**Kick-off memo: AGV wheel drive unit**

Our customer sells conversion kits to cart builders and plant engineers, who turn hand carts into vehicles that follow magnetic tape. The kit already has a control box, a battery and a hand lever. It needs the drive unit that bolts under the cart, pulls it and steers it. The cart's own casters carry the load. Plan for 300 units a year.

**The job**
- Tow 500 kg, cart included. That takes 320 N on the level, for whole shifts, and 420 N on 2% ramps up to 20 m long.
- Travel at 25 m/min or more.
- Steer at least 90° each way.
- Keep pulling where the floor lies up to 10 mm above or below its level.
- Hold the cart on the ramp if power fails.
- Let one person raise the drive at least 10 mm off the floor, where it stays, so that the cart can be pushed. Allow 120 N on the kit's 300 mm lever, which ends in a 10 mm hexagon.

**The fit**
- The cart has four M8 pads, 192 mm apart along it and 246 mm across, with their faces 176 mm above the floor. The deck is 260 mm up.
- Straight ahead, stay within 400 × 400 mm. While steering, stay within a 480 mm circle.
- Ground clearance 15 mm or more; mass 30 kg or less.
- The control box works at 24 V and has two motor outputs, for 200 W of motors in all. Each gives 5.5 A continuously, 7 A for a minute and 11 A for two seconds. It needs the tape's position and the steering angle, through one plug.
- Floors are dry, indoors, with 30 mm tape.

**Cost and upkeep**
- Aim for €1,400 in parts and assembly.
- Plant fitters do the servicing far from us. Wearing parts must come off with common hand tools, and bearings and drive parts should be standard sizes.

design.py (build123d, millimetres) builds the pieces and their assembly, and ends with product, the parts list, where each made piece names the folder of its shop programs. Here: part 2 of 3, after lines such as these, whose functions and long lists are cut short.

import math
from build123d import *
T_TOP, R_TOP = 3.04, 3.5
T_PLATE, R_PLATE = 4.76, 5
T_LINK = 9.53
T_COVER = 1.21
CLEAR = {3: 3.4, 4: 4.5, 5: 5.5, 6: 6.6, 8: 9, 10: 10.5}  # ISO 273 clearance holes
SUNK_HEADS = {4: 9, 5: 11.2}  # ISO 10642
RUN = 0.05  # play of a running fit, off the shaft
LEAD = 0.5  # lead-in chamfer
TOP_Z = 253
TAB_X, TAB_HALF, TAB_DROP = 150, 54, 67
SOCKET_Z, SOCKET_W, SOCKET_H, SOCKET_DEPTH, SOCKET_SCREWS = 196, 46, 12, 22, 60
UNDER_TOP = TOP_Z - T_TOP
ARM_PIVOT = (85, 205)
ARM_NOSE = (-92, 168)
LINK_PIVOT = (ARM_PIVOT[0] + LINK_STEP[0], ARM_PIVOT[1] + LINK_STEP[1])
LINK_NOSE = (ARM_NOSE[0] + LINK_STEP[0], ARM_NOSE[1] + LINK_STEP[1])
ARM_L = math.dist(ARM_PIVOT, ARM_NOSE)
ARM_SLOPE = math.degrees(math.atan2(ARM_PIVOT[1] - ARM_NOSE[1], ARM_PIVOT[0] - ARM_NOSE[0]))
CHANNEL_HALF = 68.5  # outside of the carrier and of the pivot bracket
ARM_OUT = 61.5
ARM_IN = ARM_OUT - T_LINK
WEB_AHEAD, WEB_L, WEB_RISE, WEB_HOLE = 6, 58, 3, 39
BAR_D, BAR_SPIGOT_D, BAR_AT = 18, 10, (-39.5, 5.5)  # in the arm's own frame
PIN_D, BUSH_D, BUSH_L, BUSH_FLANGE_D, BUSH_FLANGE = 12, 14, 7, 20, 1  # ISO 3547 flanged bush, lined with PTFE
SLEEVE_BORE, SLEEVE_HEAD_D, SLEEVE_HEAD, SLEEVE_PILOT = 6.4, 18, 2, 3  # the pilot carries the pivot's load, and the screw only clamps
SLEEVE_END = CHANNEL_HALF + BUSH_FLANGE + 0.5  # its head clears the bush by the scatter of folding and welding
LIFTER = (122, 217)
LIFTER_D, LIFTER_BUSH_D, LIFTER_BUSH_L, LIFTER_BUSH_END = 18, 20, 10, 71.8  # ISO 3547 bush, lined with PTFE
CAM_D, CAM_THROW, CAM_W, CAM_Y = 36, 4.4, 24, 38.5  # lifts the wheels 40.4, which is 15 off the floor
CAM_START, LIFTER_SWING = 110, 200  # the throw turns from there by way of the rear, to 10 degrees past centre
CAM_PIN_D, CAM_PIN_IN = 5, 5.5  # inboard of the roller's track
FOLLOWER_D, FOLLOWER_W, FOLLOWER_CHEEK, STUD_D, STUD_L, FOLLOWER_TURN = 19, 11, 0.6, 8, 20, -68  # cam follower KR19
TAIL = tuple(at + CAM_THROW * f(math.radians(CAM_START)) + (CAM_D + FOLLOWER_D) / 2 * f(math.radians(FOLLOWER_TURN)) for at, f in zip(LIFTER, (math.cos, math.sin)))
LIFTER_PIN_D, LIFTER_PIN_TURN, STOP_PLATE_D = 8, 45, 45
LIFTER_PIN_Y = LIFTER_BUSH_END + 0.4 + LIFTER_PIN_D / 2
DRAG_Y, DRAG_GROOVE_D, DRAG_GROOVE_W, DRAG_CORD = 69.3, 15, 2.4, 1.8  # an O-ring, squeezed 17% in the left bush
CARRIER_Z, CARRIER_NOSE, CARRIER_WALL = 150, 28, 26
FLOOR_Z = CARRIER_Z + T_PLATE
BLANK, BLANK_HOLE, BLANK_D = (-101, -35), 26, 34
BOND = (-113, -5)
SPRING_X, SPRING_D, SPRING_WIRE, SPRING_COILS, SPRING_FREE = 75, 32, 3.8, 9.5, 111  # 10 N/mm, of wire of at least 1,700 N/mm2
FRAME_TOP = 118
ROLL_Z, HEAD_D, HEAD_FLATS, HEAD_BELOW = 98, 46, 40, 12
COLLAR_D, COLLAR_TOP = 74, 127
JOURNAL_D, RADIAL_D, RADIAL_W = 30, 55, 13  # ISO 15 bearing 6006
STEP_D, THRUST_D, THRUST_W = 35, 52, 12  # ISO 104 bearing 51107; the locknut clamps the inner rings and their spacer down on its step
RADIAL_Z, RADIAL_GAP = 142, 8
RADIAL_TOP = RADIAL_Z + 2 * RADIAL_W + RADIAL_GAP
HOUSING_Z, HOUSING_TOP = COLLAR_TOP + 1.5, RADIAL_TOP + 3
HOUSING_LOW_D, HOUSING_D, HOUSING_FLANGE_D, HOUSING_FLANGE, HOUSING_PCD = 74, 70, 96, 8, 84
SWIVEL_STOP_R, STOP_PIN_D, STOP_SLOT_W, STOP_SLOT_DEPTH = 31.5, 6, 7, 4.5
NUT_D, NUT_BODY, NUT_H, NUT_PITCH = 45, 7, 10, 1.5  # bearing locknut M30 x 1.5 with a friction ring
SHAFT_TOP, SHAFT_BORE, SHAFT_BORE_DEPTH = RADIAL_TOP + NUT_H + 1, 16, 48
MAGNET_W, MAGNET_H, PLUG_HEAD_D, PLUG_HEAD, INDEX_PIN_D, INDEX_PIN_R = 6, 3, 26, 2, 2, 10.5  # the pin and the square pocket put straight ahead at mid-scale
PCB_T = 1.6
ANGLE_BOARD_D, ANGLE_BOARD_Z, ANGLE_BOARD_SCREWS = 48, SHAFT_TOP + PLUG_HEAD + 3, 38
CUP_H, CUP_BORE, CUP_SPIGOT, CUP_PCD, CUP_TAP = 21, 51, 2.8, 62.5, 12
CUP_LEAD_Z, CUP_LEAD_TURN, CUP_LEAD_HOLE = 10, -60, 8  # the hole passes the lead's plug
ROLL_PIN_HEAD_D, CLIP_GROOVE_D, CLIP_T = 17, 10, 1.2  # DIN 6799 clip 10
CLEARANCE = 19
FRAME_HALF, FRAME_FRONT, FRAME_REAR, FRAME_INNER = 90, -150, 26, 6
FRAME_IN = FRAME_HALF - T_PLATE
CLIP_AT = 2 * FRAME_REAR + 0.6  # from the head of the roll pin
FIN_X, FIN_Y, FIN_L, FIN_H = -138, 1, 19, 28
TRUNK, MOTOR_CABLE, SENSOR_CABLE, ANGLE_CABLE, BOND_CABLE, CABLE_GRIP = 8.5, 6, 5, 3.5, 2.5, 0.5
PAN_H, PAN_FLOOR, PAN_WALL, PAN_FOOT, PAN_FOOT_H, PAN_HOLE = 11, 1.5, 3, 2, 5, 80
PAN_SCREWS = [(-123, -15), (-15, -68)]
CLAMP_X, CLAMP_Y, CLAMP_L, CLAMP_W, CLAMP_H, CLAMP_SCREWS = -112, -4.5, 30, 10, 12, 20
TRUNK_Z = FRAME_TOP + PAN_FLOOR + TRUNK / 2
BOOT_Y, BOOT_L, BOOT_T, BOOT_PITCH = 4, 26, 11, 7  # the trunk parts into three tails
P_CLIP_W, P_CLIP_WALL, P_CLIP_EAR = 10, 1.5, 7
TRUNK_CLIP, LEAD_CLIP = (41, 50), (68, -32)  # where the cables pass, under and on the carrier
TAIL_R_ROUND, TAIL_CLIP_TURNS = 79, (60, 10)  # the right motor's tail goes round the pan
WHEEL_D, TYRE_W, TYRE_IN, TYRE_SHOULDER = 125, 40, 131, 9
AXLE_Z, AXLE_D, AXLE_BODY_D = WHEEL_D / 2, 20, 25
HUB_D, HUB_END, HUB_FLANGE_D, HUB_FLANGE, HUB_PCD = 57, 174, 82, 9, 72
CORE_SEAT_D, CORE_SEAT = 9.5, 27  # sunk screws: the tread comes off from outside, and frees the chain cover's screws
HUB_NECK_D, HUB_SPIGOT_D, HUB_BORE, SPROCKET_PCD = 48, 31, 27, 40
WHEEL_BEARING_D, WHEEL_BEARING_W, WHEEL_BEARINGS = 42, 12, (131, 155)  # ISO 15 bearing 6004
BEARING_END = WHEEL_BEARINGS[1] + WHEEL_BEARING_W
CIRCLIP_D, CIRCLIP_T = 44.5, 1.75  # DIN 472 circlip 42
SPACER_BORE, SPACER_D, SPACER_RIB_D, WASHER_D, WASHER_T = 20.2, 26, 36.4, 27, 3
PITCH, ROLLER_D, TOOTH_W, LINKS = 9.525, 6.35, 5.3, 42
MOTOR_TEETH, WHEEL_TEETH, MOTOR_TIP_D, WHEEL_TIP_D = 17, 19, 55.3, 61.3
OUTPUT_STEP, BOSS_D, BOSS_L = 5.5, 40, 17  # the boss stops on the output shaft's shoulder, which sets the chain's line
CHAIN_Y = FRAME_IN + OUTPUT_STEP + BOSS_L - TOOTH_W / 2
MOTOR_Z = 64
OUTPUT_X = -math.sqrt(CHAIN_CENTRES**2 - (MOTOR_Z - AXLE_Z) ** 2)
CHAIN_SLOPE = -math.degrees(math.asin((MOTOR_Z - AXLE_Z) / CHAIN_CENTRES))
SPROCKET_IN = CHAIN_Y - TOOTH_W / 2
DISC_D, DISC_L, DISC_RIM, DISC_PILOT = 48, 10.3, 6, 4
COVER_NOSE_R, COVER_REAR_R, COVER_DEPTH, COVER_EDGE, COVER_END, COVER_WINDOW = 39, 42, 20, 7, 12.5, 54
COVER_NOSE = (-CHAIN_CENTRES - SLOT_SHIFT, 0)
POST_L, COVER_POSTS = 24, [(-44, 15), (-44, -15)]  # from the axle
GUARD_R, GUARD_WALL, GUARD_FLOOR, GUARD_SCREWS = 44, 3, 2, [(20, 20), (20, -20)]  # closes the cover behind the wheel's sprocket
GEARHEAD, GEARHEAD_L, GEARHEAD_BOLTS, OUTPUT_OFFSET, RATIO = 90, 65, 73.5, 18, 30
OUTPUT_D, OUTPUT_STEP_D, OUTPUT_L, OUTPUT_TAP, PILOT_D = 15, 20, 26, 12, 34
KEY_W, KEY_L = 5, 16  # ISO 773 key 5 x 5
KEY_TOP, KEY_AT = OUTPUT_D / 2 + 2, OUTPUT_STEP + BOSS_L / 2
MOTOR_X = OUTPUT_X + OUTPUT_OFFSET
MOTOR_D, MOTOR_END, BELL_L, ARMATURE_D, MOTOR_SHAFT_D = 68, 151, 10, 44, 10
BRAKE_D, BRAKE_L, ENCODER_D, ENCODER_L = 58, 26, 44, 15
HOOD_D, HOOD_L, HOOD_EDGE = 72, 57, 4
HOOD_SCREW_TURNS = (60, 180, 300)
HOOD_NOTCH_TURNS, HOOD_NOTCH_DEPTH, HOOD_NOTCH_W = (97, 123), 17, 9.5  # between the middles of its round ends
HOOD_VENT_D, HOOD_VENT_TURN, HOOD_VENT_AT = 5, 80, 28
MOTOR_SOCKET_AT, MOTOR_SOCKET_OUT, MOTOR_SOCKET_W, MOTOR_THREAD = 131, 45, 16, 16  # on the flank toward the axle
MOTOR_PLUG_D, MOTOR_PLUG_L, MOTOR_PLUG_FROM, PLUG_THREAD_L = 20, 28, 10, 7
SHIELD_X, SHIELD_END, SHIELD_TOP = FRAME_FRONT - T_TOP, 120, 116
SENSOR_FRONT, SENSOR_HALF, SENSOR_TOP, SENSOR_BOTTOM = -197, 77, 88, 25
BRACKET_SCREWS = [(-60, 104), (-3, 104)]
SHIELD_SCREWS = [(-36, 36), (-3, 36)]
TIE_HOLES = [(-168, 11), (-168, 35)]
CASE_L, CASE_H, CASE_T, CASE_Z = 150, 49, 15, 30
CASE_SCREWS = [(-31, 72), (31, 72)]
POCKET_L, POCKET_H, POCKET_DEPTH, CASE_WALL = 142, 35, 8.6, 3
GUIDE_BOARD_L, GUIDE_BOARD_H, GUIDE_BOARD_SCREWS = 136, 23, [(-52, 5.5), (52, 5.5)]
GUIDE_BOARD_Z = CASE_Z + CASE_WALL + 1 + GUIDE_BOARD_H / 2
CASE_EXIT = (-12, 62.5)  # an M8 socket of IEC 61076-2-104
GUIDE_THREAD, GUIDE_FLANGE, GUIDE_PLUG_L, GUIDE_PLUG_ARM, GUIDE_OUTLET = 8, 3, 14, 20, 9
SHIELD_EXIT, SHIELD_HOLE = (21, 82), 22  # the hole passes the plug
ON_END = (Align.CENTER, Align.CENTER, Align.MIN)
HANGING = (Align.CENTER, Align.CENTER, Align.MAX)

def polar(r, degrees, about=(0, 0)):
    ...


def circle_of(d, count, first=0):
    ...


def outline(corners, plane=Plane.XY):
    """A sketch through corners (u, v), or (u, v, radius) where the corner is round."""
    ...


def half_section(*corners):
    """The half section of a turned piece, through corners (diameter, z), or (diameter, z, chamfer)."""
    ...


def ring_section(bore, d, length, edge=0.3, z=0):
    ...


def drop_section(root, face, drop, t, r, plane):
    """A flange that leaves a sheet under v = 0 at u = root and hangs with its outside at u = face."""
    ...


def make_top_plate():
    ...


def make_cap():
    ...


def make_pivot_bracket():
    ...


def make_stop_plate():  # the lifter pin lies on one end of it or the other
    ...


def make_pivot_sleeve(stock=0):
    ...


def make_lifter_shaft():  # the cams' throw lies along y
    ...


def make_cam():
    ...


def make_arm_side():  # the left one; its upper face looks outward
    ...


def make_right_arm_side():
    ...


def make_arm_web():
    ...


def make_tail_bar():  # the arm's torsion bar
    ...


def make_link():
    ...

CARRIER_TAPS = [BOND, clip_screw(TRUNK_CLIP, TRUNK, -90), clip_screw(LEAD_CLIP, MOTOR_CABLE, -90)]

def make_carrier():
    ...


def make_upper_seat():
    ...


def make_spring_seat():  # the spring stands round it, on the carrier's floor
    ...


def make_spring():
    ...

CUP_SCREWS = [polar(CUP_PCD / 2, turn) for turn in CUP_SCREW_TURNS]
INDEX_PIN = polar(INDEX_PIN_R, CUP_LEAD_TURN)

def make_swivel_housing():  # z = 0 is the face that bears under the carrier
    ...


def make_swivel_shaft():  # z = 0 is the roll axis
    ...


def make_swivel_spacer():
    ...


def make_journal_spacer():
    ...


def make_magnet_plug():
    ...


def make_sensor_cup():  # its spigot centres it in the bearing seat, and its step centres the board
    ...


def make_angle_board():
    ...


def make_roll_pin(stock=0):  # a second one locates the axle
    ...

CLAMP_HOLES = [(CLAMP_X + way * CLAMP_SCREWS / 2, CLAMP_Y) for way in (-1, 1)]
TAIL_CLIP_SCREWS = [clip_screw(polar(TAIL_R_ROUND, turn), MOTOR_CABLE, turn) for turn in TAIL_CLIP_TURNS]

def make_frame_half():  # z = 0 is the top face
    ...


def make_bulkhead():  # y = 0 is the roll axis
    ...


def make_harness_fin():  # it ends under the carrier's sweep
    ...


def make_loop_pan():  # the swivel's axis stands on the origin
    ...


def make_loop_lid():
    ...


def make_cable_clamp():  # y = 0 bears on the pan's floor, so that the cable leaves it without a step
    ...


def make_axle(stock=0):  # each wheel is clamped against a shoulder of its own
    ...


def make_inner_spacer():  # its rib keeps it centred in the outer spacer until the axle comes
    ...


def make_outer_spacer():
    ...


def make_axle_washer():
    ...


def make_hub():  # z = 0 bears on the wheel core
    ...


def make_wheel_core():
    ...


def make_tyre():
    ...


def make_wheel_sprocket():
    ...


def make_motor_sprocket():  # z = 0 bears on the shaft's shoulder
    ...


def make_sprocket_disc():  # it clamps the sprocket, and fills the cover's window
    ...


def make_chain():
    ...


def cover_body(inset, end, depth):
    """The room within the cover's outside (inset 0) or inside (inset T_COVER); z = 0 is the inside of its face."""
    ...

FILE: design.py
def make_chain_cover():  # open at the rear, so that it slides on behind the wheel
    with BuildPart() as cover:
        add(cover_body(0, COVER_END, COVER_DEPTH))
        add(cover_body(T_COVER, COVER_END + 1, COVER_DEPTH), mode=Mode.SUBTRACT)
        with BuildSketch():
            with Locations(COVER_NOSE):
                Circle(COVER_WINDOW / 2)
            SlotCenterPoint((COVER_END, 0), (0, 0), COVER_WINDOW)
            with Locations([Vector(p).rotate(Axis.Z, -CHAIN_SLOPE) for p in COVER_POSTS]):
                Circle(CLEAR[4] / 2)
        extrude(amount=T_COVER, mode=Mode.SUBTRACT)
    return cover.part


def make_cover_end():  # z = 0 bears on the frame, and the axle stands on the origin
    with BuildPart() as guard:
        revolve(half_section((0, 0), (2 * GUARD_R, 0, LEAD), (2 * GUARD_R, POST_L + T_COVER, LEAD), (2 * (GUARD_R - GUARD_WALL), POST_L + T_COVER), (2 * (GUARD_R - GUARD_WALL), GUARD_FLOOR), (0, GUARD_FLOOR)), Axis.Z)
        split(bisect_by=Plane.YZ.offset(COVER_END + 1))
        with Locations(GUARD_SCREWS):
            Hole(CLEAR[4] / 2)
    return guard.part


def hood_notch():
    first, last = HOOD_NOTCH_TURNS
    with BuildSketch() as notch:
        with BuildLine(mode=Mode.PRIVATE) as path:
            CenterArc((0, 0), (HOOD_D - T_COVER) / 2, first, last - first)
        SlotArc(path.edges()[0], HOOD_NOTCH_W)
    return notch.sketch


HOOD_RIM = HOOD_L - T_COVER
HOOD_HOLES = [(HOOD_RIM - HOOD_VENT_AT, HOOD_VENT_TURN, HOOD_VENT_D), *[(HOOD_RIM - BELL_L / 2, turn, CLEAR[3]) for turn in HOOD_SCREW_TURNS]]  # height, turn, diameter


def make_brake_hood():  # z = 0 is the inside of its end, and its mouth looks up
    r, t, rim = HOOD_D / 2, T_COVER, HOOD_RIM
    with BuildPart() as hood:
        revolve(outline([(0, -t), (r, -t, HOOD_EDGE), (r, rim), (r - t, rim), (r - t, 0, HOOD_EDGE - t), (0, 0)], Plane.XZ), Axis.Z)
        extrude(Plane.XY.offset(rim) * hood_notch(), HOOD_NOTCH_DEPTH, dir=(0, 0, -1), mode=Mode.SUBTRACT)
        for z, turn, d in HOOD_HOLES:
            with Locations(Pos(0, 0, z) * Rot(0, 0, turn) * Rot(0, 90, 0)):
                Cylinder(d / 2, HOOD_D, align=ON_END, mode=Mode.SUBTRACT)
    return hood.part


# Guide sensor

def make_shield_plate():  # keeps the motor's field off the sensor; x and y are the product's y and z
    with BuildPart() as shield:
        with BuildSketch():
            add(outline([(-SENSOR_HALF, CLEARANCE, 2), (SHIELD_END, CLEARANCE, 2), (SHIELD_END, SHIELD_TOP, 2), (-SENSOR_HALF, SHIELD_TOP, 2)]))
            for points, d in ((BRACKET_SCREWS + SHIELD_SCREWS, CLEAR[4]), ([SHIELD_EXIT], SHIELD_HOLE)):
                with Locations(points):
                    Circle(d / 2, mode=Mode.SUBTRACT)
        extrude(amount=T_TOP)
    return shield.part


def make_sensor_bracket():  # z = 0 is the top face
    t, r = T_TOP, R_TOP
    heel, rise = SHIELD_X - t - r, SHIELD_TOP - SENSOR_TOP
    with BuildPart() as bracket:
        extrude(drop_section(heel, SENSOR_FRONT, SENSOR_TOP - SENSOR_BOTTOM, t, r, Plane.XZ), SENSOR_HALF, both=True)
        upstand = [(heel - 1, -t), (SHIELD_X, -t, r + t), (SHIELD_X, rise), (SHIELD_X - t, rise), (SHIELD_X - t, 0, r), (heel - 1, 0)]
        extrude(outline(upstand, Plane.XZ.offset(SENSOR_HALF)), SENSOR_HALF + FRAME_INNER, dir=(0, 1, 0))
        with BuildSketch(Plane.YZ.offset(SHIELD_X).shift_origin((SHIELD_X, 0, -SENSOR_TOP))):
            with Locations(BRACKET_SCREWS):
                SlotOverall(8, CLEAR[4], rotation=90)  # sets the sensor's height
        extrude(amount=-t, mode=Mode.SUBTRACT)
        with Locations(*[Plane((SENSOR_FRONT, y, z - SENSOR_TOP), z_dir=(-1, 0, 0)) for y, z in CASE_SCREWS]):
            CounterSinkHole(CLEAR[4] / 2, SUNK_HEADS[4] / 2, t, counter_sink_angle=90)
        with Locations(TIE_HOLES):
            Hole(CLEAR[5] / 2)
    return bracket.part


def case_pocket():
    with BuildSketch() as pocket:
        with Locations((0, CASE_WALL + POCKET_H / 2)):
            RectangleRounded(POCKET_L, POCKET_H, 5)
    return pocket.sketch


CASE_TAPS = [(-y, z - CASE_Z) for y, z in CASE_SCREWS]
CASE_BOARD_TAPS = [(x, GUIDE_BOARD_Z - CASE_Z + y) for x, y in GUIDE_BOARD_SCREWS]
CASE_CABLE_HOLE = (-CASE_EXIT[0], CASE_EXIT[1] - CASE_Z)


def make_sensor_case():  # z = 0 is the mouth, which the bracket closes
    with BuildPart() as case:
        Box(CASE_L, CASE_H, CASE_T, align=(Align.CENTER, Align.MIN, Align.MAX))
        extrude(case_pocket(), -POCKET_DEPTH, mode=Mode.SUBTRACT)
        for points, d in ((CASE_TAPS, 4), (CASE_BOARD_TAPS, 3), ([CASE_CABLE_HOLE], GUIDE_THREAD)):
            with Locations(points):
                Hole(d / 2)
    return case.part


def make_potting():
    with BuildPart() as potting:
        extrude(Plane.XY.offset(-0.5) * case_pocket(), -2)
    return potting.part


def make_guide_board():
    with BuildPart() as board:
        with BuildSketch():
            RectangleRounded(GUIDE_BOARD_L, GUIDE_BOARD_H, 3)
            with Locations(GUIDE_BOARD_SCREWS):
                Circle(3.2 / 2, mode=Mode.SUBTRACT)
        extrude(amount=PCB_T)
    return board.part


# The bought gearmotor: z = 0 is its mounting face, and the motor lies below

GEAR_ROOM = (-GEARHEAD_L + 8, -10)
BELL_D = HOOD_D - 2 * T_COVER - 0.3
BOLT_CORNERS = [(u * GEARHEAD_BOLTS / 2, v * GEARHEAD_BOLTS / 2) for u in (-1, 1) for v in (-1, 1)]


def make_gearhead_case():
    with BuildPart() as case:
        with BuildSketch():
            RectangleRounded(GEARHEAD, GEARHEAD, 7)
        extrude(amount=-GEARHEAD_L)
        chamfer(case.edges().group_by(Axis.Z)[-1], 1)
        with Locations((-OUTPUT_OFFSET, 0)):
            Cylinder(PILOT_D / 2, 4, align=ON_END)
            Cylinder((OUTPUT_D + RUN) / 2, 2 * (GEARHEAD_L - 2), mode=Mode.SUBTRACT)
            Cylinder((OUTPUT_STEP_D + RUN) / 2, -2 * GEAR_ROOM[1], mode=Mode.SUBTRACT)
        with Locations((0, 0, GEAR_ROOM[0])):
            Cylinder(GEARHEAD / 2 - 4, GEAR_ROOM[1] - GEAR_ROOM[0], align=ON_END, mode=Mode.SUBTRACT)
            Cylinder(MOTOR_SHAFT_D / 2 + 1, 10, align=HANGING, mode=Mode.SUBTRACT)
        with Locations(BOLT_CORNERS):
            Cylinder(6 / 2, 14, align=HANGING, mode=Mode.SUBTRACT)
    return case.part


def make_gearhead_output():
    gear = GEAR_ROOM[1] - 0.2
    with BuildPart() as output:
        revolve(half_section((0, 3 - GEARHEAD_L), (OUTPUT_D, 3 - GEARHEAD_L), (OUTPUT_D, gear - 18), (44, gear - 18), (44, gear), (OUTPUT_STEP_D, gear), (OUTPUT_STEP_D, OUTPUT_STEP),
                             (OUTPUT_D, OUTPUT_STEP), (OUTPUT_D, OUTPUT_L, LEAD), (5, OUTPUT_L), (5, OUTPUT_L - OUTPUT_TAP), (0, OUTPUT_L - OUTPUT_TAP)), Axis.Z)
        with BuildSketch(Plane.YZ.offset(KEY_TOP - KEY_W)):
            with Locations((0, KEY_AT)):
                SlotOverall(KEY_L, KEY_W, rotation=90)
        extrude(amount=KEY_W, mode=Mode.SUBTRACT)
    return output.part


def make_key():
    with BuildPart() as key:
        with BuildSketch():
            SlotOverall(KEY_L, KEY_W)
        extrude(amount=KEY_W)
    return key.part


def make_motor_stator():
    face, bell, end, bore = -GEARHEAD_L, BELL_L - MOTOR_END, -MOTOR_END, MOTOR_SHAFT_D + RUN
    with BuildPart() as stator:
        revolve(half_section((bore, face), (MOTOR_D, face), (MOTOR_D, bell), (BELL_D, bell), (BELL_D, end, LEAD), (bore, end), (bore, bell), (MOTOR_D - 8, bell), (MOTOR_D - 8, bell + 16),
                             (ARMATURE_D + 1, bell + 16), (ARMATURE_D + 1, face - 10), (bore, face - 10)), Axis.Z)
        with BuildSketch(Plane.XY.offset(face)):
            RectangleRounded(GEARHEAD, GEARHEAD, 7)
            Circle(MOTOR_D / 2 - 1, mode=Mode.SUBTRACT)
        extrude(amount=-7)
        with BuildSketch(Plane.XZ.offset(-MOTOR_PLUG_FROM + 1)):
            with Locations((MOTOR_SOCKET_OUT - 3, -MOTOR_SOCKET_AT)):
                RectangleRounded(MOTOR_SOCKET_W + 8, MOTOR_SOCKET_W + 2, 2)
        extrude(amount=MOTOR_SOCKET_W)
        with Locations(Pos(MOTOR_SOCKET_OUT, 0, -MOTOR_SOCKET_AT) * Rot(-90, 0, 0)):
            Cylinder(MOTOR_THREAD / 2, MOTOR_PLUG_FROM + PLUG_THREAD_L, align=ON_END)
        with Locations(*[Pos(0, 0, end + BELL_L / 2) * Rot(0, 0, turn) * Rot(0, 90, 0) * Pos(0, 0, BELL_D / 2 - 8) for turn in HOOD_SCREW_TURNS]):
            Cylinder(3 / 2, 9, align=ON_END, mode=Mode.SUBTRACT)
    return stator.part


def make_motor_armature():
    d, tip, pack, bell = MOTOR_SHAFT_D, GEAR_ROOM[1] - 19.2, -GEARHEAD_L - 10.2, BELL_L - MOTOR_END
    tail = -MOTOR_END - BRAKE_L - ENCODER_L + 3
    with BuildPart() as armature:
        revolve(half_section((0, tail), (d, tail), (d, bell + 0.2), (26, bell + 0.2), (26, bell + 16), (ARMATURE_D, bell + 16, 3), (ARMATURE_D, pack, 3), (d, pack), (d, tip, LEAD), (0, tip)), Axis.Z)
    return armature.part


def make_brake_magnet():
    with BuildPart() as brake:
        revolve(half_section((14, 0), (14, -3), (BRAKE_D - 10, -3), (BRAKE_D - 10, -9), (14, -9), (14, -BRAKE_L), (BRAKE_D, -BRAKE_L, 1), (BRAKE_D, 0)), Axis.Z)
    return brake.part


def make_brake_disc():
    with BuildPart() as disc:
        revolve(ring_section(MOTOR_SHAFT_D, BRAKE_D - 13, 5.4, z=-8.7), Axis.Z)
    return disc.part


def make_encoder_head():
    with BuildPart() as head:
        revolve(half_section((14, 0), (14, -3), (ENCODER_D - 6, -3), (ENCODER_D - 6, 2 - ENCODER_L), (0, 2 - ENCODER_L), (0, -ENCODER_L), (ENCODER_D, -ENCODER_L, 1), (ENCODER_D, 0)), Axis.Z)
    return head.part


def make_encoder_disc():
    with BuildPart() as disc:
        revolve(half_section((MOTOR_SHAFT_D, -5), (ENCODER_D - 10, -5), (ENCODER_D - 10, -6), (16, -6), (16, -12), (MOTOR_SHAFT_D, -12)), Axis.Z)
    return disc.part


# Standard and catalogue parts

def shank_section(d, length):
    return half_section((0, -length), (d, -length, min(0.12 * d, 0.6)), (d, 0), (0, 0))


def make_cap_screw(d, length):  # ISO 4762
    head, key = {3: (5.5, 2.5), 4: (7, 3), 5: (8.5, 4), 6: (10, 5)}[d]
    with BuildPart() as screw:
        revolve(shank_section(d, length), Axis.Z)
        revolve(half_section((0, 0), (head, 0), (head, d, 0.1 * d), (0, d)), Axis.Z)
        with BuildSketch(Plane.XY.offset(d)):
            RegularPolygon(key / 2, 6, major_radius=False)
        extrude(amount=-0.55 * d, mode=Mode.SUBTRACT)
    return screw.part


def make_button_screw(d, length):  # ISO 7380
    head, height, key = {6: (10.5, 3.3, 4)}[d]
    with BuildPart() as screw:
        with BuildSketch(Plane.XZ):
            with BuildLine():
                Polyline((0.55 * key, height), (0, height), (0, 0), (head / 2, 0), (head / 2, 0.15 * height))
                RadiusArc((head / 2, 0.15 * height), (0.55 * key, height), -d)
            make_face()
        revolve(axis=Axis.Z)
        revolve(shank_section(d, length), Axis.Z)
        with BuildSketch(Plane.XY.offset(height)):
            RegularPolygon(key / 2, 6, major_radius=False)
        extrude(amount=-0.6 * height, mode=Mode.SUBTRACT)
    return screw.part


def make_sunk_screw(d, length):  # ISO 10642
    head, key = SUNK_HEADS[d], {4: 2.5, 5: 3}[d]
    with BuildPart() as screw:
        revolve(half_section((0, -length), (d, -length, 0.1 * d), (d, (d - head) / 2), (head, 0), (0, 0)), Axis.Z)
        with BuildSketch():
            RegularPolygon(key / 2, 6, major_radius=False)
        extrude(amount=-0.45 * d, mode=Mode.SUBTRACT)
    return screw.part


def make_nut(d):  # ISO 4032
    flats, height = {8: (13, 6.8)}[d]
    with BuildPart() as nut:
        with BuildSketch():
            RegularPolygon(flats / 2, 6, major_radius=False)
        extrude(amount=height)
        revolve(half_section((d, 0), (1.2 * flats, 0, 0.1 * flats), (1.2 * flats, height, 0.1 * flats), (d, height)), Axis.Z, mode=Mode.INTERSECT)
    return nut.part


def make_hex_bolt(d, length):  # ISO 4017
    flats, height = {10: (16, 6.4)}[d]
    with BuildPart() as bolt:
        with BuildSketch():
            RegularPolygon(flats / 2, 6, major_radius=False)
        extrude(amount=height)
        revolve(half_section((0, 0), (1.2 * flats, 0, 0.1 * flats), (1.2 * flats, height, 0.1 * flats), (0, height)), Axis.Z, mode=Mode.INTERSECT)
        revolve(shank_section(d, length), Axis.Z)
    return bolt.part


def make_pan_screw(d, length):  # ISO 7045
    head, height = {3: (5.6, 2.4), 4: (8, 3.1)}[d]
    with BuildPart() as screw:
        revolve(shank_section(d, length), Axis.Z)
        revolve(outline([(0, 0), (head / 2, 0), (head / 2, height, 0.55 * height), (0, height)], Plane.XZ), Axis.Z)
        with BuildSketch(Plane.XY.offset(height)):
            Rectangle(0.9 * d, 0.2 * d)
            Rectangle(0.2 * d, 0.9 * d)
        extrude(amount=-0.6 * height, mode=Mode.SUBTRACT)
    return screw.part


def make_spring_pin(d, length):  # ISO 8752
    with BuildPart() as pin:
        revolve(half_section((0.6 * d, 0), (d, 0, 0.1 * d), (d, length, 0.1 * d), (0.6 * d, length)), Axis.Z)
    return pin.part


def make_pivot_bush():
    end = BUSH_L - BUSH_FLANGE
    with BuildPart() as bush:
        revolve(half_section((PIN_D, -BUSH_FLANGE, LEAD), (BUSH_FLANGE_D, -BUSH_FLANGE), (BUSH_FLANGE_D, 0), (BUSH_D, 0), (BUSH_D, end, 0.4), (PIN_D, end, 0.2)), Axis.Z)
    return bush.part


def make_lifter_bush():
    with BuildPart() as bush:
        revolve(ring_section(LIFTER_D, LIFTER_BUSH_D, LIFTER_BUSH_L), Axis.Z)
    return bush.part


def make_follower_stud():  # z = 0 bears on the arm, and the needles are part of it
    race, cheek, end = STUD_D + 2, STUD_D + 5, FOLLOWER_W + 2 * FOLLOWER_CHEEK
    with BuildPart() as stud:
        revolve(shank_section(STUD_D, STUD_L), Axis.Z)
        revolve(half_section((0, 0), (cheek, 0), (cheek, FOLLOWER_CHEEK - RUN), (race, FOLLOWER_CHEEK - RUN), (race, end - FOLLOWER_CHEEK + RUN), (cheek, end - FOLLOWER_CHEEK + RUN), (cheek, end), (0, end)), Axis.Z)
        with BuildSketch(Plane.XY.offset(end)):
            RegularPolygon(4 / 2, 6, major_radius=False)
        extrude(amount=-4, mode=Mode.SUBTRACT)
    return stud.part


def make_follower_roller():
    with BuildPart() as roller:
        revolve(ring_section(STUD_D + 2 + RUN, FOLLOWER_D, FOLLOWER_W, z=FOLLOWER_CHEEK), Axis.Z)
    return roller.part


def make_magnet():
    with BuildPart() as magnet:
        Box(MAGNET_W, MAGNET_W, MAGNET_H, align=HANGING)
    return magnet.part


def make_drag_ring():
    with BuildPart() as ring:
        Torus((DRAG_GROOVE_D + DRAG_CORD) / 2, DRAG_CORD / 2)
    return ring.part


def make_ring(bore, d, length, z=0):  # washers, and bearing rings with their balls and seals
    with BuildPart() as ring:
        revolve(half_section((bore, z), (d, z), (d, z + length), (bore, z + length)), Axis.Z)
    return ring.part


def make_thrust_race():  # shaft washer, balls and cage
    with BuildPart() as race:
        revolve(half_section((STEP_D, 0), (THRUST_D, 0), (THRUST_D, 3), (THRUST_D - 3, 3), (THRUST_D - 3, THRUST_W - 3), (STEP_D + 3, THRUST_W - 3), (STEP_D + 3, 3), (STEP_D, 3)), Axis.Z)
    return race.part


def make_locknut():  # the spring ring in its crown grips the thread
    with BuildPart() as nut:
        revolve(half_section((JOURNAL_D, 0), (38, 0), (NUT_D, 2), (NUT_D, NUT_BODY), (NUT_D - 5, NUT_BODY), (NUT_D - 5, NUT_H, 1), (JOURNAL_D, NUT_H)), Axis.Z)
        with PolarLocations(NUT_D / 2, 4):
            Box(4, 5, 3 * NUT_H, mode=Mode.SUBTRACT)
    return nut.part


def make_circlip():
    with BuildPart() as clip:
        with BuildSketch():
            Circle(CIRCLIP_D / 2)
            with Locations((0, 0.8)):
                Circle(CIRCLIP_D / 2 - 3.3, mode=Mode.SUBTRACT)
            Rectangle(10, CIRCLIP_D, align=(Align.CENTER, Align.MIN), mode=Mode.SUBTRACT)
        extrude(amount=CIRCLIP_T)
    return clip.part


def make_e_clip():
    with BuildPart() as clip:
        with BuildSketch():
            Circle(20 / 2)
            Circle(CLIP_GROOVE_D / 2, mode=Mode.SUBTRACT)
            Rectangle(20, 8.3, align=(Align.MIN, Align.CENTER), mode=Mode.SUBTRACT)
        extrude(amount=CLIP_T)
    return clip.part


def make_cover_post():
    with BuildPart() as post:
        with BuildSketch():
            RegularPolygon(7 / 2, 6, major_radius=False)
        extrude(amount=POST_L)
        revolve(shank_section(4, 6), Axis.Z)
        with Locations((0, 0, POST_L)):
            Hole(4 / 2, 10)
    return post.part


def make_grommet(bore, hole, d, sheet):
    with BuildPart() as grommet:
        revolve(half_section((bore, -2), (d, -2, 1), (d, 0), (hole, 0), (hole, sheet), (hole + 1.2, sheet), (hole - 1, sheet + 2), (bore, sheet + 2)), Axis.Z)
    return grommet.part


def make_lead_bung():  # slit, to go round the lead once its plug is through
    with BuildPart() as bung:
        revolve(half_section((ANGLE_CABLE, -8), (CUP_LEAD_HOLE + 0.2, -8, LEAD), (CUP_LEAD_HOLE + 0.2, 0), (CUP_LEAD_HOLE + 3, 0), (CUP_LEAD_HOLE + 3, 1.5, LEAD), (ANGLE_CABLE, 1.5)), Axis.Z)
    return bung.part


def make_p_clip(d):  # its screw stands on the origin, and the cable passes on -x
    reach, r = d / 2 + P_CLIP_EAR, d / 2 + P_CLIP_WALL
    with BuildPart() as clip:
        with BuildSketch(Plane.XZ):
            with Locations((-reach, 0)):
                Rectangle(reach + P_CLIP_W / 2, P_CLIP_WALL, align=Align.MIN)
            with Locations((-reach, r)):
                Circle(r)
                Circle(d / 2, mode=Mode.SUBTRACT)
        extrude(amount=P_CLIP_W / 2, both=True)
        Hole(CLEAR[4] / 2)
    return clip.part


def make_boot():  # the trunk comes in at z = 0
    with BuildPart() as boot:
        for wall, mode in ((0, Mode.ADD), (BOOT_T - TRUNK, Mode.SUBTRACT)):
            for z, length in ((0, 0.5), (BOOT_L, 2 * BOOT_PITCH)):
                with BuildSketch(Plane.XY.offset(z)):
                    SlotCenterToCenter(length, BOOT_T - wall)
            loft(mode=mode)
    return boot.part


def make_motor_plug():  # z = 0 is the mouth of its coupling nut
    d, grip = MOTOR_PLUG_D, MOTOR_CABLE + 5
    with BuildPart() as plug:
        revolve(half_section((MOTOR_THREAD, 0), (d, 0, LEAD), (d, 12, LEAD), (d - 3, 12), (d - 3, MOTOR_PLUG_L - 8), (grip, MOTOR_PLUG_L), (0, MOTOR_PLUG_L), (0, PLUG_THREAD_L), (MOTOR_THREAD, PLUG_THREAD_L)), Axis.Z)
    return plug.part


def make_guide_socket():  # z = 0 bears on the case
    end = GUIDE_FLANGE + PLUG_THREAD_L
    with BuildPart() as socket:
        revolve(half_section((3, -6), (GUIDE_THREAD, -6, LEAD), (GUIDE_THREAD, end, LEAD), (5.5, end), (5.5, GUIDE_FLANGE), (0, GUIDE_FLANGE), (0, 0), (3, 0)), Axis.Z)
        with BuildSketch():
            RegularPolygon(11 / 2, 6, major_radius=False)
        extrude(amount=GUIDE_FLANGE - 0.5)
    return socket.part


def make_guide_plug():  # z = 0 is the mouth of its coupling nut, and its cable leaves along x
    with BuildPart() as plug:
        Cylinder(10 / 2, GUIDE_PLUG_L, align=ON_END)
        with Locations(Pos(0, 0, GUIDE_OUTLET) * Rot(0, 90, 0)):
            Cylinder(8 / 2, GUIDE_PLUG_ARM, align=ON_END)
        Cylinder(GUIDE_THREAD / 2, PLUG_THREAD_L, align=ON_END, mode=Mode.SUBTRACT)
    return plug.part


def make_ring_lug():
    with BuildPart() as lug:
        with BuildSketch():
            Circle(4)
            Rectangle(9, 4, align=(Align.MIN, Align.CENTER))
            Circle(4.3 / 2, mode=Mode.SUBTRACT)
        extrude(amount=0.8)
        with Locations((10, 0, 2.2)):
            Cylinder(2.2, 7, rotation=(0, 90, 0))
    return lug.part


def make_socket():  # z = 0 is the panel's outside; the inner end of its shell grips the cables
    with BuildPart() as socket:
        with BuildSketch():
            RectangleRounded(SOCKET_SCREWS + 8, SOCKET_H + 5, 2)
            with GridLocations(SOCKET_SCREWS, 0, 2, 1):
                Circle(CLEAR[3] / 2, mode=Mode.SUBTRACT)
        extrude(amount=2.5)
        with BuildSketch(Plane.XY.offset(-SOCKET_DEPTH)):
            RectangleRounded(SOCKET_W, SOCKET_H, 1)
        extrude(amount=SOCKET_DEPTH + 8)
        with BuildSketch(Plane.XY.offset(8)):
            with GridLocations(3.6, 4.6, 12, 2):
                Rectangle(2.6, 3)
        extrude(amount=-6, mode=Mode.SUBTRACT)
    return socket.part


# Places

LEFT, RIGHT = Rot(90, 0, 0), Rot(-90, 0, 0)  # z points out to that side
OVER = Rot(180, 0, 0)
FORWARD, REARWARD = Rot(0, -90, 0) * Rot(0, 0, -90), Rot(0, 90, 0) * Rot(0, 0, 90)  # z points that way, y up
HALVES = [Location(), Rot(0, 0, 180)]


def both_sides(point, y):
    return [Pos(point[0], -y, point[1]) * LEFT, Pos(point[0], y, point[1]) * RIGHT]


def on_halves(x, y, z, turn=0):
    """A place on the left drive with z outward, and the same on the right one."""
    return [half * Pos(x, -y, z) * LEFT * Rot(0, 0, turn) for half in HALVES]


def on_axle(y):
    return on_halves(0, y, AXLE_Z, CHAIN_SLOPE)


def on_motor(z=0):
    return on_halves(MOTOR_X, FRAME_IN + z, MOTOR_Z)


def on_output(y):
    return on_halves(OUTPUT_X, y, MOTOR_Z, CHAIN_SLOPE + 180)


def link_places(pivot):
    return [place * Rot(0, 0, way * ARM_SLOPE) for place, way in zip(both_sides(pivot, ARM_IN), (1, -1))]


def named(piece, *numbers):
    return [f"{piece}-{n}" for n in numbers]


def run(piece, first, last):
    return named(piece, *range(first, last + 1))


def arm_swing(turn):
    """How far the cams press the arm round when the lifter has turned so far."""
    to_cam, to_tail = (Vector(p) - Vector(ARM_PIVOT) for p in (polar(CAM_THROW, CAM_START - turn, LIFTER), TAIL))
    apart = math.acos((to_cam.length**2 + to_tail.length**2 - ((CAM_D + FOLLOWER_D) / 2) ** 2) / (2 * to_cam.length * to_tail.length))
    return math.degrees(math.atan2(to_tail.Y, to_tail.X) - math.atan2(to_cam.Y, to_cam.X) + apart)


def via(body, at, z, heading, climb=0):
    """A point of a cable, with its heading in plan and its climb."""
    return [body, [*at, z], [*polar(math.cos(math.radians(climb)), heading), math.sin(math.radians(climb))]]


def into_socket(y):
    return [via("top", (TAB_X - SOCKET_DEPTH, y), SOCKET_Z, 0)]


def through_clip(body, at, z, heading):
    return [via(body, polar(way * P_CLIP_W / 2, heading, at), z, heading) for way in (-1, 1)]


if __name__ == "__main__":
    PIVOTS = (ARM_PIVOT, LINK_PIVOT, ARM_NOSE, LINK_NOSE)
    lifter = Pos(LIFTER[0], 0, LIFTER[1]) * LEFT
    cams = [lifter * Rot(0, 0, CAM_START - 90) * Rot(0, turn, 0) * Pos(0, 0, CAM_Y) for turn in (0, 180)]
    arm = Pos(ARM_PIVOT[0], 0, ARM_PIVOT[1]) * Rot(0, -ARM_SLOPE, 0)
    socket = Pos(TAB_X, 0, SOCKET_Z) * REARWARD
    case = Pos(SENSOR_FRONT + T_TOP, 0, CASE_Z) * FORWARD
    case_exit = case * Pos(*CASE_CABLE_HOLE, -CASE_T) * OVER
    to_shield_hole = Vector(0, SHIELD_EXIT[0] - CASE_EXIT[0], SHIELD_EXIT[1] - CASE_EXIT[1]).normalized()
    guide_plug = Plane(case_exit.position + Vector(GUIDE_FLANGE, 0, 0), x_dir=to_shield_hole, z_dir=(1, 0, 0)).location
    angle_board = Pos(0, 0, ANGLE_BOARD_Z + PCB_T) * Rot(0, 0, CUP_LEAD_TURN) * OVER
    magnet_plug = Pos(0, 0, SHAFT_TOP) * Rot(0, 0, CUP_LEAD_TURN)
    roll = Pos(0, 0, ROLL_Z)
    radials = (RADIAL_Z, RADIAL_Z + RADIAL_W + RADIAL_GAP)
    trunk_clip = Pos(*CARRIER_TAPS[1], CARRIER_Z) * Rot(0, 0, -90) * OVER
    tail_clips = [Pos(*CARRIER_TAPS[2], FLOOR_Z) * Rot(0, 0, -90), *[Pos(*p, FRAME_TOP) * Rot(0, 0, turn) for p, turn in zip(TAIL_CLIP_SCREWS, TAIL_CLIP_TURNS)]]
    motor_plugs = [place * Pos(MOTOR_SOCKET_OUT, MOTOR_PLUG_FROM, -MOTOR_SOCKET_AT) * Rot(-90, 0, 0) for place in on_motor()]

    pivot_bush, lifter_bush, pivot_sleeve, cam, link = make_pivot_bush(), make_lifter_bush(), make_pivot_sleeve(), make_cam(), make_link()
    stop_plate, upper_seat, follower_stud, follower_roller, roll_pin, e_clip = make_stop_plate(), make_upper_seat(), make_follower_stud(), make_follower_roller(), make_roll_pin(), make_e_clip()
    spring_seat, spring, frame_half, bulkhead = make_spring_seat(), make_spring(), make_frame_half(), make_bulkhead()
    hub, core, tyre, wheel_sprocket, motor_sprocket, chain = make_hub(), make_wheel_core(), make_tyre(), make_wheel_sprocket(), make_motor_sprocket(), make_chain()
    sprocket_disc, inner_spacer, outer_spacer, axle_washer = make_sprocket_disc(), make_inner_spacer(), make_outer_spacer(), make_axle_washer()
    cover, cover_end, post, hood, key, circlip = make_chain_cover(), make_cover_end(), make_cover_post(), make_brake_hood(), make_key(), make_circlip()
    gearhead, output, stator, armature = make_gearhead_case(), make_gearhead_output(), make_motor_stator(), make_motor_armature()
    brake, brake_disc, encoder, encoder_disc = make_brake_magnet(), make_brake_disc(), make_encoder_head(), make_encoder_disc()
    wheel_inner, wheel_outer = make_ring(AXLE_D, 27, WHEEL_BEARING_W), make_ring(27.4, WHEEL_BEARING_D, WHEEL_BEARING_W)
    swivel_inner, swivel_outer = make_ring(JOURNAL_D, 38.5, RADIAL_W), make_ring(38.6, RADIAL_D, RADIAL_W)
    tail_clip, motor_plug = make_p_clip(MOTOR_CABLE), make_motor_plug()
    m6x12, m5x35, m4x20, m4x16, m3x30 = make_cap_screw(6, 12), make_cap_screw(5, 35), make_cap_screw(4, 20), make_cap_screw(4, 16), make_cap_screw(3, 30)
    button_m6x20, button_m6x16, sunk_m5, sunk_m4, bolt_m10, nut_m8 = make_button_screw(6, 20), make_button_screw(6, 16), make_sunk_screw(5, 16), make_sunk_screw(4, 16), make_hex_bolt(10, 25), make_nut(8)
    pan_m4x20, pan_m4x12, pan_m4x8, pan_m4x6, pan_m3x8, pan_m3x6 = (make_pan_screw(*size) for size in ((4, 20), (4, 12), (4, 8), (4, 6), (3, 8), (3, 6)))
    washer_m8, washer_m6, washer_m4 = make_ring(8.4, 16, 1.6), make_ring(6.4, 12, 1.6), make_ring(4.3, 9, 0.8)
    cam_pin, lifter_pin = make_spring_pin(CAM_PIN_D, 35), make_spring_pin(LIFTER_PIN_D, 32)

    assembly = Compound(children=[
        Location((0, 0, TOP_Z)) * make_top_plate(),  # Top plate-1
        Location((0, 0, TOP_Z)) * make_cap(),  # Cap-1
        Location((0, 0, UNDER_TOP)) * make_pivot_bracket(),  # Pivot bracket-1
        *[Pos(x, 0, UNDER_TOP) * OVER * upper_seat for x in (-SPRING_X, SPRING_X)],  # Upper seat
        *[Pos(x, 0, FLOOR_Z) * spring_seat for x in (-SPRING_X, SPRING_X)],  # Spring seat
        *[Pos(x, 0, FLOOR_Z) * spring for x in (-SPRING_X, SPRING_X)],  # Spring
        *[Pos(x, 0, CARRIER_Z) * OVER * m6x12 for x in (-SPRING_X, SPRING_X)],  # Seat screw
        socket * make_socket(),  # Harness socket-1
        *[socket * Pos(way * SOCKET_SCREWS / 2, 0, 2.5) * pan_m3x6 for way in (-1, 1)],  # Socket screw
        lifter * Rot(0, 0, CAM_START - 90) * make_lifter_shaft(),  # Lifter shaft-1

        *[place * OVER * lifter_bush for place in both_sides(LIFTER, LIFTER_BUSH_END)],  # Lifter bush
        *[place * cam for place in cams],  # Cam
        *[place * Pos(0, CAM_THROW + 35 / 2, -CAM_PIN_IN) * LEFT * cam_pin for place in cams],  # Cam pin
        *[lifter * Pos(0, 0, z) * Rot(0, 0, LIFTER_PIN_TURN) * Rot(0, 90, 0) * Pos(0, 0, -LIFTER_D / 2) * lifter_pin for z in (LIFTER_PIN_Y, -LIFTER_PIN_Y)],  # Lifter pin
        lifter * Pos(0, 0, DRAG_Y) * make_drag_ring(),  # Drag ring-1
        *[lifter * Pos(0, 0, z) * Rot(0, 0, LIFTER_PIN_TURN + 180 - LIFTER_SWING / 2) * stop_plate for z in (CHANNEL_HALF, -CHANNEL_HALF - T_LINK)],  # Stop plate
        link_places(ARM_PIVOT)[0] * make_arm_side(),  # Arm side-1
        link_places(ARM_PIVOT)[1] * make_right_arm_side(),  # Right arm side-1
        arm * Pos(-WEB_AHEAD - ARM_L, 0, WEB_RISE) * make_arm_web(),  # Arm web-1
        arm * Pos(BAR_AT[0], 0, BAR_AT[1]) * LEFT * make_tail_bar(),  # Tail bar-1
        *[place * OVER * follower_stud for place in both_sides(TAIL, ARM_IN)],  # Follower stud
        *[place * OVER * follower_roller for place in both_sides(TAIL, ARM_IN)],  # Follower roller
        *[place * washer_m8 for place in both_sides(TAIL, ARM_OUT)],  # Follower washer
        *[place * nut_m8 for place in both_sides(TAIL, ARM_OUT + 1.6)],  # Follower nut
        *[place * link for place in link_places(LINK_PIVOT)],  # Link
        *[place * OVER * pivot_bush for pivot in PIVOTS for place in both_sides(pivot, CHANNEL_HALF)],  # Pivot bush
        *[place * OVER * pivot_sleeve for pivot in PIVOTS for place in both_sides(pivot, SLEEVE_END)],  # Pivot sleeve
        *[place * button_m6x20 for pivot in PIVOTS for place in both_sides(pivot, SLEEVE_END + SLEEVE_HEAD)],  # Pivot screw
        Location((0, 0, CARRIER_Z)) * make_carrier(),  # Carrier-1
        trunk_clip * make_p_clip(TRUNK),  # Trunk clip-1
        *[place * tail_clip for place in tail_clips],  # Lead clip
        *[place * Pos(0, 0, P_CLIP_WALL) * pan_m4x6 for place in (trunk_clip, *tail_clips)],  # Clip screw
        Pos(*BLANK, FLOOR_Z) * OVER * make_grommet(0, BLANK_HOLE, BLANK_D, T_PLATE),  # Blanking grommet-1
        Pos(*BOND, FLOOR_Z) * Rot(0, 0, -90) * make_ring_lug(),  # Ring lug-1
        Pos(*BOND, FLOOR_Z + 0.8) * pan_m4x6,  # Lug screw-1
        Location((0, 0, CARRIER_Z)) * make_swivel_housing(),  # Swivel housing-1
        *[Pos(*p, FLOOR_Z) * m6x12 for p in circle_of(HOUSING_PCD, 4, 45)],  # Housing screw
        roll * make_swivel_shaft(),  # Swivel shaft-1
        Location((SWIVEL_STOP_R, 0, COLLAR_TOP - 7)) * make_spring_pin(STOP_PIN_D, 12),  # Stop pin-1
        Location((0, 0, COLLAR_TOP)) * make_thrust_race(),  # Thrust race-1
        Location((0, 0, COLLAR_TOP)) * make_ring(STEP_D + 2, THRUST_D, 3, THRUST_W - 3),  # Thrust seat-1
        *[Pos(0, 0, z) * swivel_inner for z in radials],  # Swivel inner ring
        *[Pos(0, 0, z) * swivel_outer for z in radials],  # Swivel outer ring
        Location((0, 0, RADIAL_Z + RADIAL_W)) * make_swivel_spacer(),  # Swivel spacer-1
        Location((0, 0, RADIAL_Z + RADIAL_W)) * make_journal_spacer(),  # Journal spacer-1
        Location((0, 0, RADIAL_TOP)) * make_locknut(),  # Locknut-1
        Location((*INDEX_PIN, SHAFT_TOP + PLUG_HEAD - 8)) * make_spring_pin(INDEX_PIN_D, 8),  # Index pin-1
        magnet_plug * make_magnet_plug(),  # Magnet plug-1
        magnet_plug * Pos(0, 0, PLUG_HEAD) * make_magnet(),  # Magnet-1
        Location((0, 0, HOUSING_TOP)) * make_sensor_cup(),  # Sensor cup-1
        *[Pos(*p, HOUSING_TOP + CUP_H) * m3x30 for p in CUP_SCREWS],  # Cup screw
        Pos(*polar(HOUSING_D / 2, CUP_LEAD_TURN), HOUSING_TOP + CUP_LEAD_Z) * Rot(0, 0, CUP_LEAD_TURN) * Rot(0, 90, 0) * make_lead_bung(),  # Lead bung-1
        angle_board * make_angle_board(),  # Angle board-1
        *[angle_board * Pos(0, way * ANGLE_BOARD_SCREWS / 2, PCB_T) * pan_m3x8 for way in (-1, 1)],  # Board screw
        *[half * roll * Pos(-HEAD_FLATS / 2, 0, 0) * REARWARD * pivot_bush for half in HALVES],  # Pivot bush
        *[Pos(-FRAME_REAR, 0, z) * REARWARD * roll_pin for z in (ROLL_Z, AXLE_Z)],  # Roll pin
        *[Pos(CLIP_AT - FRAME_REAR, 0, z) * REARWARD * Rot(0, 0, 90) * e_clip for z in (ROLL_Z, AXLE_Z)],  # Roll clip
        *[half * Pos(0, 0, FRAME_TOP) * frame_half for half in HALVES],  # Frame half
        *[half * roll * Pos(-FRAME_REAR, 0, 0) * REARWARD * bulkhead for half in HALVES],  # Bulkhead
        Pos(FIN_X, FIN_Y + T_TOP, FRAME_TOP) * LEFT * make_harness_fin(),  # Harness fin-1
        Location((0, 0, FRAME_TOP)) * make_loop_pan(),  # Loop pan-1
        Location((0, 0, FRAME_TOP + PAN_H)) * make_loop_lid(),  # Loop lid-1
        *[Pos(*p, FRAME_TOP + PAN_H + T_COVER) * pan_m4x20 for p in PAN_SCREWS],  # Pan screw
        Pos(CLAMP_X, CLAMP_Y, FRAME_TOP + PAN_FLOOR) * LEFT * make_cable_clamp(),  # Cable clamp-1
        *[Pos(*p, FRAME_TOP + PAN_FLOOR + CLAMP_H) * m4x20 for p in CLAMP_HOLES],  # Clamp screw
        Pos(CLAMP_X, BOOT_Y, TRUNK_Z) * RIGHT * make_boot(),  # Breakout boot-1
        Pos(0, 0, AXLE_Z) * LEFT * make_axle(),  # Axle-1
        *[place * wheel_inner for y in WHEEL_BEARINGS for place in on_axle(y)],  # Wheel inner ring
        *[place * wheel_outer for y in WHEEL_BEARINGS for place in on_axle(y)],  # Wheel outer ring
        *[place * inner_spacer for place in on_axle(WHEEL_BEARINGS[0] + WHEEL_BEARING_W)],  # Inner spacer
        *[place * outer_spacer for place in on_axle(WHEEL_BEARINGS[0] + WHEEL_BEARING_W)],  # Outer spacer
        *[place * circlip for place in on_axle(BEARING_END)],  # Circlip
        *[place * axle_washer for place in on_axle(BEARING_END)],  # Axle washer
        *[place * bolt_m10 for place in on_axle(BEARING_END + WASHER_T)],  # Axle bolt
        *[place * hub for place in on_axle(TYRE_IN)],  # Hub
        *[place * core for place in on_axle(TYRE_IN)],  # Wheel core
        *[place * tyre for place in on_axle(TYRE_IN)],  # Tyre
        *[place * Pos(*p) * m5x35 for place in on_axle(TYRE_IN + CORE_SEAT) for p in circle_of(HUB_PCD, 4, 45)],  # Wheel screw
        *[place * wheel_sprocket for place in on_axle(SPROCKET_IN)],  # Wheel sprocket
        *[place * Pos(*p) * OVER * m4x16 for place in on_axle(SPROCKET_IN) for p in circle_of(SPROCKET_PCD, 4)],  # Sprocket screw
        *[place * chain for place in on_axle(CHAIN_Y)],  # Chain
        *[place * motor_sprocket for place in on_output(FRAME_IN + OUTPUT_STEP)],  # Motor sprocket
        *[place * Pos(KEY_TOP - KEY_W, 0, KEY_AT) * Rot(0, 90, 0) * key for place in on_output(FRAME_IN)],  # Key
        *[place * sprocket_disc for place in on_output(SPROCKET_IN + TOOTH_W)],  # Sprocket disc
        *[place * sunk_m5 for place in on_output(SPROCKET_IN + TOOTH_W + DISC_L)],  # Disc screw
        *[place * cover for place in on_axle(FRAME_HALF + POST_L)],  # Chain cover
        *[place * cover_end for place in on_halves(0, FRAME_HALF, AXLE_Z)],  # Cover end
        *[place * Pos(*p) * pan_m4x6 for place in on_halves(0, FRAME_HALF + GUARD_FLOOR, AXLE_Z) for p in GUARD_SCREWS],  # End screw
        *[place * Pos(*p) * post for place in on_halves(0, FRAME_HALF, AXLE_Z) for p in COVER_POSTS],  # Cover post
        *[place * Pos(*p) * pan_m4x6 for place in on_halves(0, FRAME_HALF + POST_L + T_COVER, AXLE_Z) for p in COVER_POSTS],  # Cover screw
        *[place * gearhead for place in on_motor()],  # Gearhead case
        *[place * output for place in on_output(FRAME_IN)],  # Gearhead output
        *[place * stator for place in on_motor()],  # Motor stator
        *[place * motor_plug for place in motor_plugs],  # Motor plug
        *[place * armature for place in on_motor()],  # Motor armature
        *[place * brake for place in on_motor(-MOTOR_END)],  # Brake magnet
        *[place * brake_disc for place in on_motor(-MOTOR_END)],  # Brake disc
        *[place * encoder for place in on_motor(-MOTOR_END - BRAKE_L)],  # Encoder head
        *[place * encoder_disc for place in on_motor(-MOTOR_END - BRAKE_L)],  # Encoder disc
        *[place * hood for place in on_motor(BELL_L - MOTOR_END - HOOD_L + T_COVER)],  # Brake hood
        *[place * Rot(0, 0, turn) * Rot(0, 90, 0) * Pos(0, 0, HOOD_D / 2) * pan_m3x6 for place in on_motor(BELL_L / 2 - MOTOR_END) for turn in HOOD_SCREW_TURNS],  # Hood screw
        *[place * Pos(*p) * washer_m6 for place in on_motor(T_PLATE) for p in BOLT_CORNERS],  # Motor washer
        *[place * Pos(*p) * button_m6x16 for place in on_motor(T_PLATE + 1.6) for p in BOLT_CORNERS],  # Motor bolt
        Location((SHIELD_X, 0, 0)) * REARWARD * make_shield_plate(),  # Shield plate-1
        *[Pos(SHIELD_X, *p) * FORWARD * pan_m4x8 for p in SHIELD_SCREWS],  # Shield screw
        Pos(SHIELD_X, *SHIELD_EXIT) * REARWARD * make_grommet(SENSOR_CABLE, SHIELD_HOLE, SHIELD_HOLE + 4, T_TOP),  # Sensor grommet-1
        Location((0, 0, SENSOR_TOP)) * make_sensor_bracket(),  # Sensor bracket-1
        *[Pos(SHIELD_X - T_TOP, *p) * FORWARD * washer_m4 for p in BRACKET_SCREWS],  # Bracket washer
        *[Pos(SHIELD_X - T_TOP - 0.8, *p) * FORWARD * pan_m4x12 for p in BRACKET_SCREWS],  # Bracket screw
        case * make_sensor_case(),  # Sensor case-1
        case_exit * make_guide_socket(),  # Guide socket-1
        guide_plug * make_guide_plug(),  # Guide plug-1
        case * make_potting(),  # Potting-1
        *[case * Pos(*p, T_TOP) * sunk_m4 for p in CASE_TAPS],  # Case screw
        case * Pos(0, GUIDE_BOARD_Z - CASE_Z, -POCKET_DEPTH) * make_guide_board(),  # Guide board-1
        *[case * Pos(*p, PCB_T - POCKET_DEPTH) * pan_m3x8 for p in CASE_BOARD_TAPS],  # Board screw
    ])

    def made(name, material, finish, **more):
        return {name: {"folder": name.lower().replace(" ", "_"), "material": material, "finish": finish, **more}}

    def bought(names, part, **more):
        return {name: {"bought": part, **more} for name in names.split(", ")}

    def thread(d, pitch, start, end, male=False):
        return {"male": male, "d": d, "pitch": pitch, "from": list(start), "to": list(end)}

    def hinge(name, on, moves, at, axis, **more):
        return {"name": name, "type": "hinge", "on": on, "moves": moves, "at": list(at), "axis": list(axis), **more}

    def put(copies, way=None, travel=40, **more):
        return {"put": [copies] if isinstance(copies, str) else copies, **({"from": list(way), "travel": travel} if way else {}), **more}

    def xz(point, y=0):
        return [point[0], y, point[1]]

    STEEL, FREE_CUTTING, C45, ALUMINIUM, POM = "mild steel S235", "free-cutting steel 11SMnPb30", "steel C45", "aluminium 6061-T6", "acetal (POM)"
    S355, ALLOY_STEEL = "structural steel S355", "alloy steel 42CrMo4"
    PALE, ZINC, BLACK, YELLOW = "#e4e7ea paint", "zinc steel", "blackened steel", "brass"
    GEARMOTOR = "DC motor 24 V 100 W 2500 rpm with 30:1 gearbox, spring-applied brake, encoder, thermal switch and keyed socket"
    FOLLOWER = "sealed needle cam follower KR19, roller 19x11, stud M8"
    UP, DOWN, FRONT, REAR = (0, 0, 1), (0, 0, -1), (-1, 0, 0), (1, 0, 0)
    SIDES = [(1, "left", -1), (2, "right", 1)]  # copy number, name, sign of y
    ARM_SIDES = ["Arm side-1", "Right arm side-1"]
    WHEEL_RATIO = RATIO * WHEEL_TEETH / MOTOR_TEETH
    WHEEL_TORQUE = 10.5  # 0.38 N m x 33.5 x 0.83
    WHEEL_SPEED = 2500 * 6 / WHEEL_RATIO  # degrees a second: 29.3 m/min

    def four(piece, n):
        return run(piece, 4 * n - 3, 4 * n)

    def gearmotor_parts(n):
        return [f"{piece}-{n}" for piece in ("Gearhead case", "Gearhead output", "Motor stator", "Motor armature", "Brake magnet", "Brake disc", "Encoder head", "Encoder disc")]

    def drive_steps(n, name, s):
        out, inward = (0, s, 0), (0, -s, 0)
        radial = [[-s * c, 0, z] for c, z in (polar(1, turn) for turn in HOOD_SCREW_TURNS)]
        keyway = (s * math.cos(math.radians(CHAIN_SLOPE)), 0, -math.sin(math.radians(CHAIN_SLOPE)))
        return [
            {"group": f"{name} motor", "steps": [put(gearmotor_parts(n)), put(f"Key-{n}", keyway, 10), put(f"Brake hood-{n}", inward, 60),
                                                 *[put(screw, way, 12) for screw, way in zip(run("Hood screw", 3 * n - 2, 3 * n), radial)]]},
            put(f"@{name} motor", inward, 130), put(four("Motor washer", n), out, 10), put(four("Motor bolt", n), out, 20),
            put(f"Motor plug-{n}", path=[[0, 0, 9], [0, -60 * s, 0]]), put(f"Motor sprocket-{n}", out, 25), put(f"Sprocket disc-{n}", out, 10), put(f"Disc screw-{n}", out, 20),
            put(run("Cover post", 2 * n - 1, 2 * n), out, 12)]

    def wheel_steps(n, name, s):
        out, inward = (0, s, 0), (0, -s, 0)
        return [
            {"group": f"{name} tread", "steps": [put(f"Wheel core-{n}"), put(f"Tyre-{n}", in_place="poured")]},  # pressed and cured on its blasted and primed core
            {"group": f"{name} wheel", "steps": [
                put(f"Hub-{n}"), put([f"Wheel inner ring-{n}", f"Wheel outer ring-{n}"], out, 50), put(f"Outer spacer-{n}", out), put(f"Inner spacer-{n}", out),
                put([f"Wheel inner ring-{n + 2}", f"Wheel outer ring-{n + 2}"], out, 25), put(f"Circlip-{n}", out, 12),
                put(f"Wheel sprocket-{n}", inward, 10), put(four("Sprocket screw", n), inward, 20)]},
            put(f"Cover end-{n}", out, 10), put(run("End screw", 2 * n - 1, 2 * n), out, 10), put(f"@{name} wheel", out, 80), put(f"Axle washer-{n}", out, 12), put(f"Axle bolt-{n}", out, 35),
            # The motor's bolts are still slack. The chain is closed with its joining link, the motor slid forward, and they are tightened past the chain's edges
            put(f"Chain-{n}", in_place="wound"),
            put(f"Chain cover-{n}", path=[[0, 4.4 * s, 0], [175 * s, 0, 0]]), put(run("Cover screw", 2 * n - 1, 2 * n), out, 10),
            put(f"@{name} tread", out, 50), put(four("Wheel screw", n), out, 50)]

    def pivot_steps(first):
        """Each sleeve goes in with its screw in it; the rear ones come up inside the top plate's wall."""
        return [step for k, s in ((copy + n, s) for copy in (first + 1, first - 1) for n, _, s in SIDES) for step in (
            {"group": f"pivot {k}", "steps": [put(f"Pivot sleeve-{k}"), put(f"Pivot screw-{k}", (0, s, 0), 20)]},
            put(f"@pivot {k}", path=[[0, 19 * s, 0], [0, 0, -50 if first == 1 else 10]]))]

    def lift(turns):
        return [{"move": {"lifter": turn, "suspension": round(arm_swing(turn), 2)}, "seconds": 0.1, "steady": True} for turn in turns]

    def follower_steps(n, name, s):
        return [put([f"Follower stud-{n}", f"Follower roller-{n}"], (0, -s, 0), 25), put(f"Follower washer-{n}", (0, s, 0), 15), put(f"Follower nut-{n}", (0, s, 0), 15)]

    # The trunk has 286 between the clamp and the carrier's clip; its U keeps a radius of 26 or more from lock to lock.
    drum, boot_end, lie = (COLLAR_D + TRUNK) / 2 + 0.7, BOOT_Y + BOOT_L, FRAME_TOP + MOTOR_CABLE / 2 + P_CLIP_WALL
    trunk = [via("block", (CLAMP_X, y), TRUNK_Z, 270) for y in (BOOT_Y + 6, CLAMP_Y - CLAMP_W / 2)]
    trunk += [via("block", polar(34, turn, (-80, -46)), TRUNK_Z, turn + 90) for turn in (180, 270)]
    trunk += [via("carrier", polar(34, 0, (-80, -46)), TRUNK_Z, 85)]
    trunk += [via("carrier", polar(drum, turn), TRUNK_Z + rise, turn - 90, climb) for turn, rise, climb in ((170, 0, 0), (120, 2, 10))]
    trunk += [via("carrier", (10, 48), TRUNK_Z + 13, 8, 26)]
    trunk += through_clip("carrier", TRUNK_CLIP, CARRIER_Z - P_CLIP_WALL - TRUNK / 2, 0) + into_socket(8)
    plug_tops = [tuple((place * Pos(0, 0, MOTOR_PLUG_L)).position) for place in motor_plugs]
    guide_tail, right_tail, left_tail = ([via("block", (CLAMP_X + k * BOOT_PITCH, boot_end), TRUNK_Z, 90)] for k in (-1, 0, 1))
    left_tail += [via("block", (-75, 55), 127, -10, -5), ["block", list(plug_tops[0]), list(DOWN)]]
    right_tail += [via("block", (-72, 76), TRUNK_Z, 0), via("block", (0, 77), lie, 0)]
    right_tail += [point for turn in TAIL_CLIP_TURNS for point in through_clip("block", polar(TAIL_R_ROUND, turn), lie, turn - 90)]
    right_tail += [via("block", (73, -20), 126, 235, 10), ["block", list(plug_tops[1]), list(DOWN)]]
    guide_tail += [via("block", (-121, 49), 106, 195, -80), via("block", (-132, 30), 83, 225, -10), via("block", (SHIELD_X + T_TOP, SHIELD_EXIT[0]), SHIELD_EXIT[1], 180)]
    guide_tail += [["block", list((guide_plug * Pos(GUIDE_PLUG_ARM, 0, GUIDE_OUTLET)).position), list(-to_shield_hole)]]
    lead_z, clip_z = HOUSING_TOP + CUP_LEAD_Z, FLOOR_Z + P_CLIP_WALL + MOTOR_CABLE / 2
    angle_lead = [via("carrier", polar(r, CUP_LEAD_TURN), lead_z, CUP_LEAD_TURN) for r in (ANGLE_BOARD_D / 2 - 3, HOUSING_D / 2 + 1.5)]
    angle_lead += [via("carrier", (25, -43), 175, 0, -85), via("carrier", (45, -37), FLOOR_Z + 2.2, 20)]
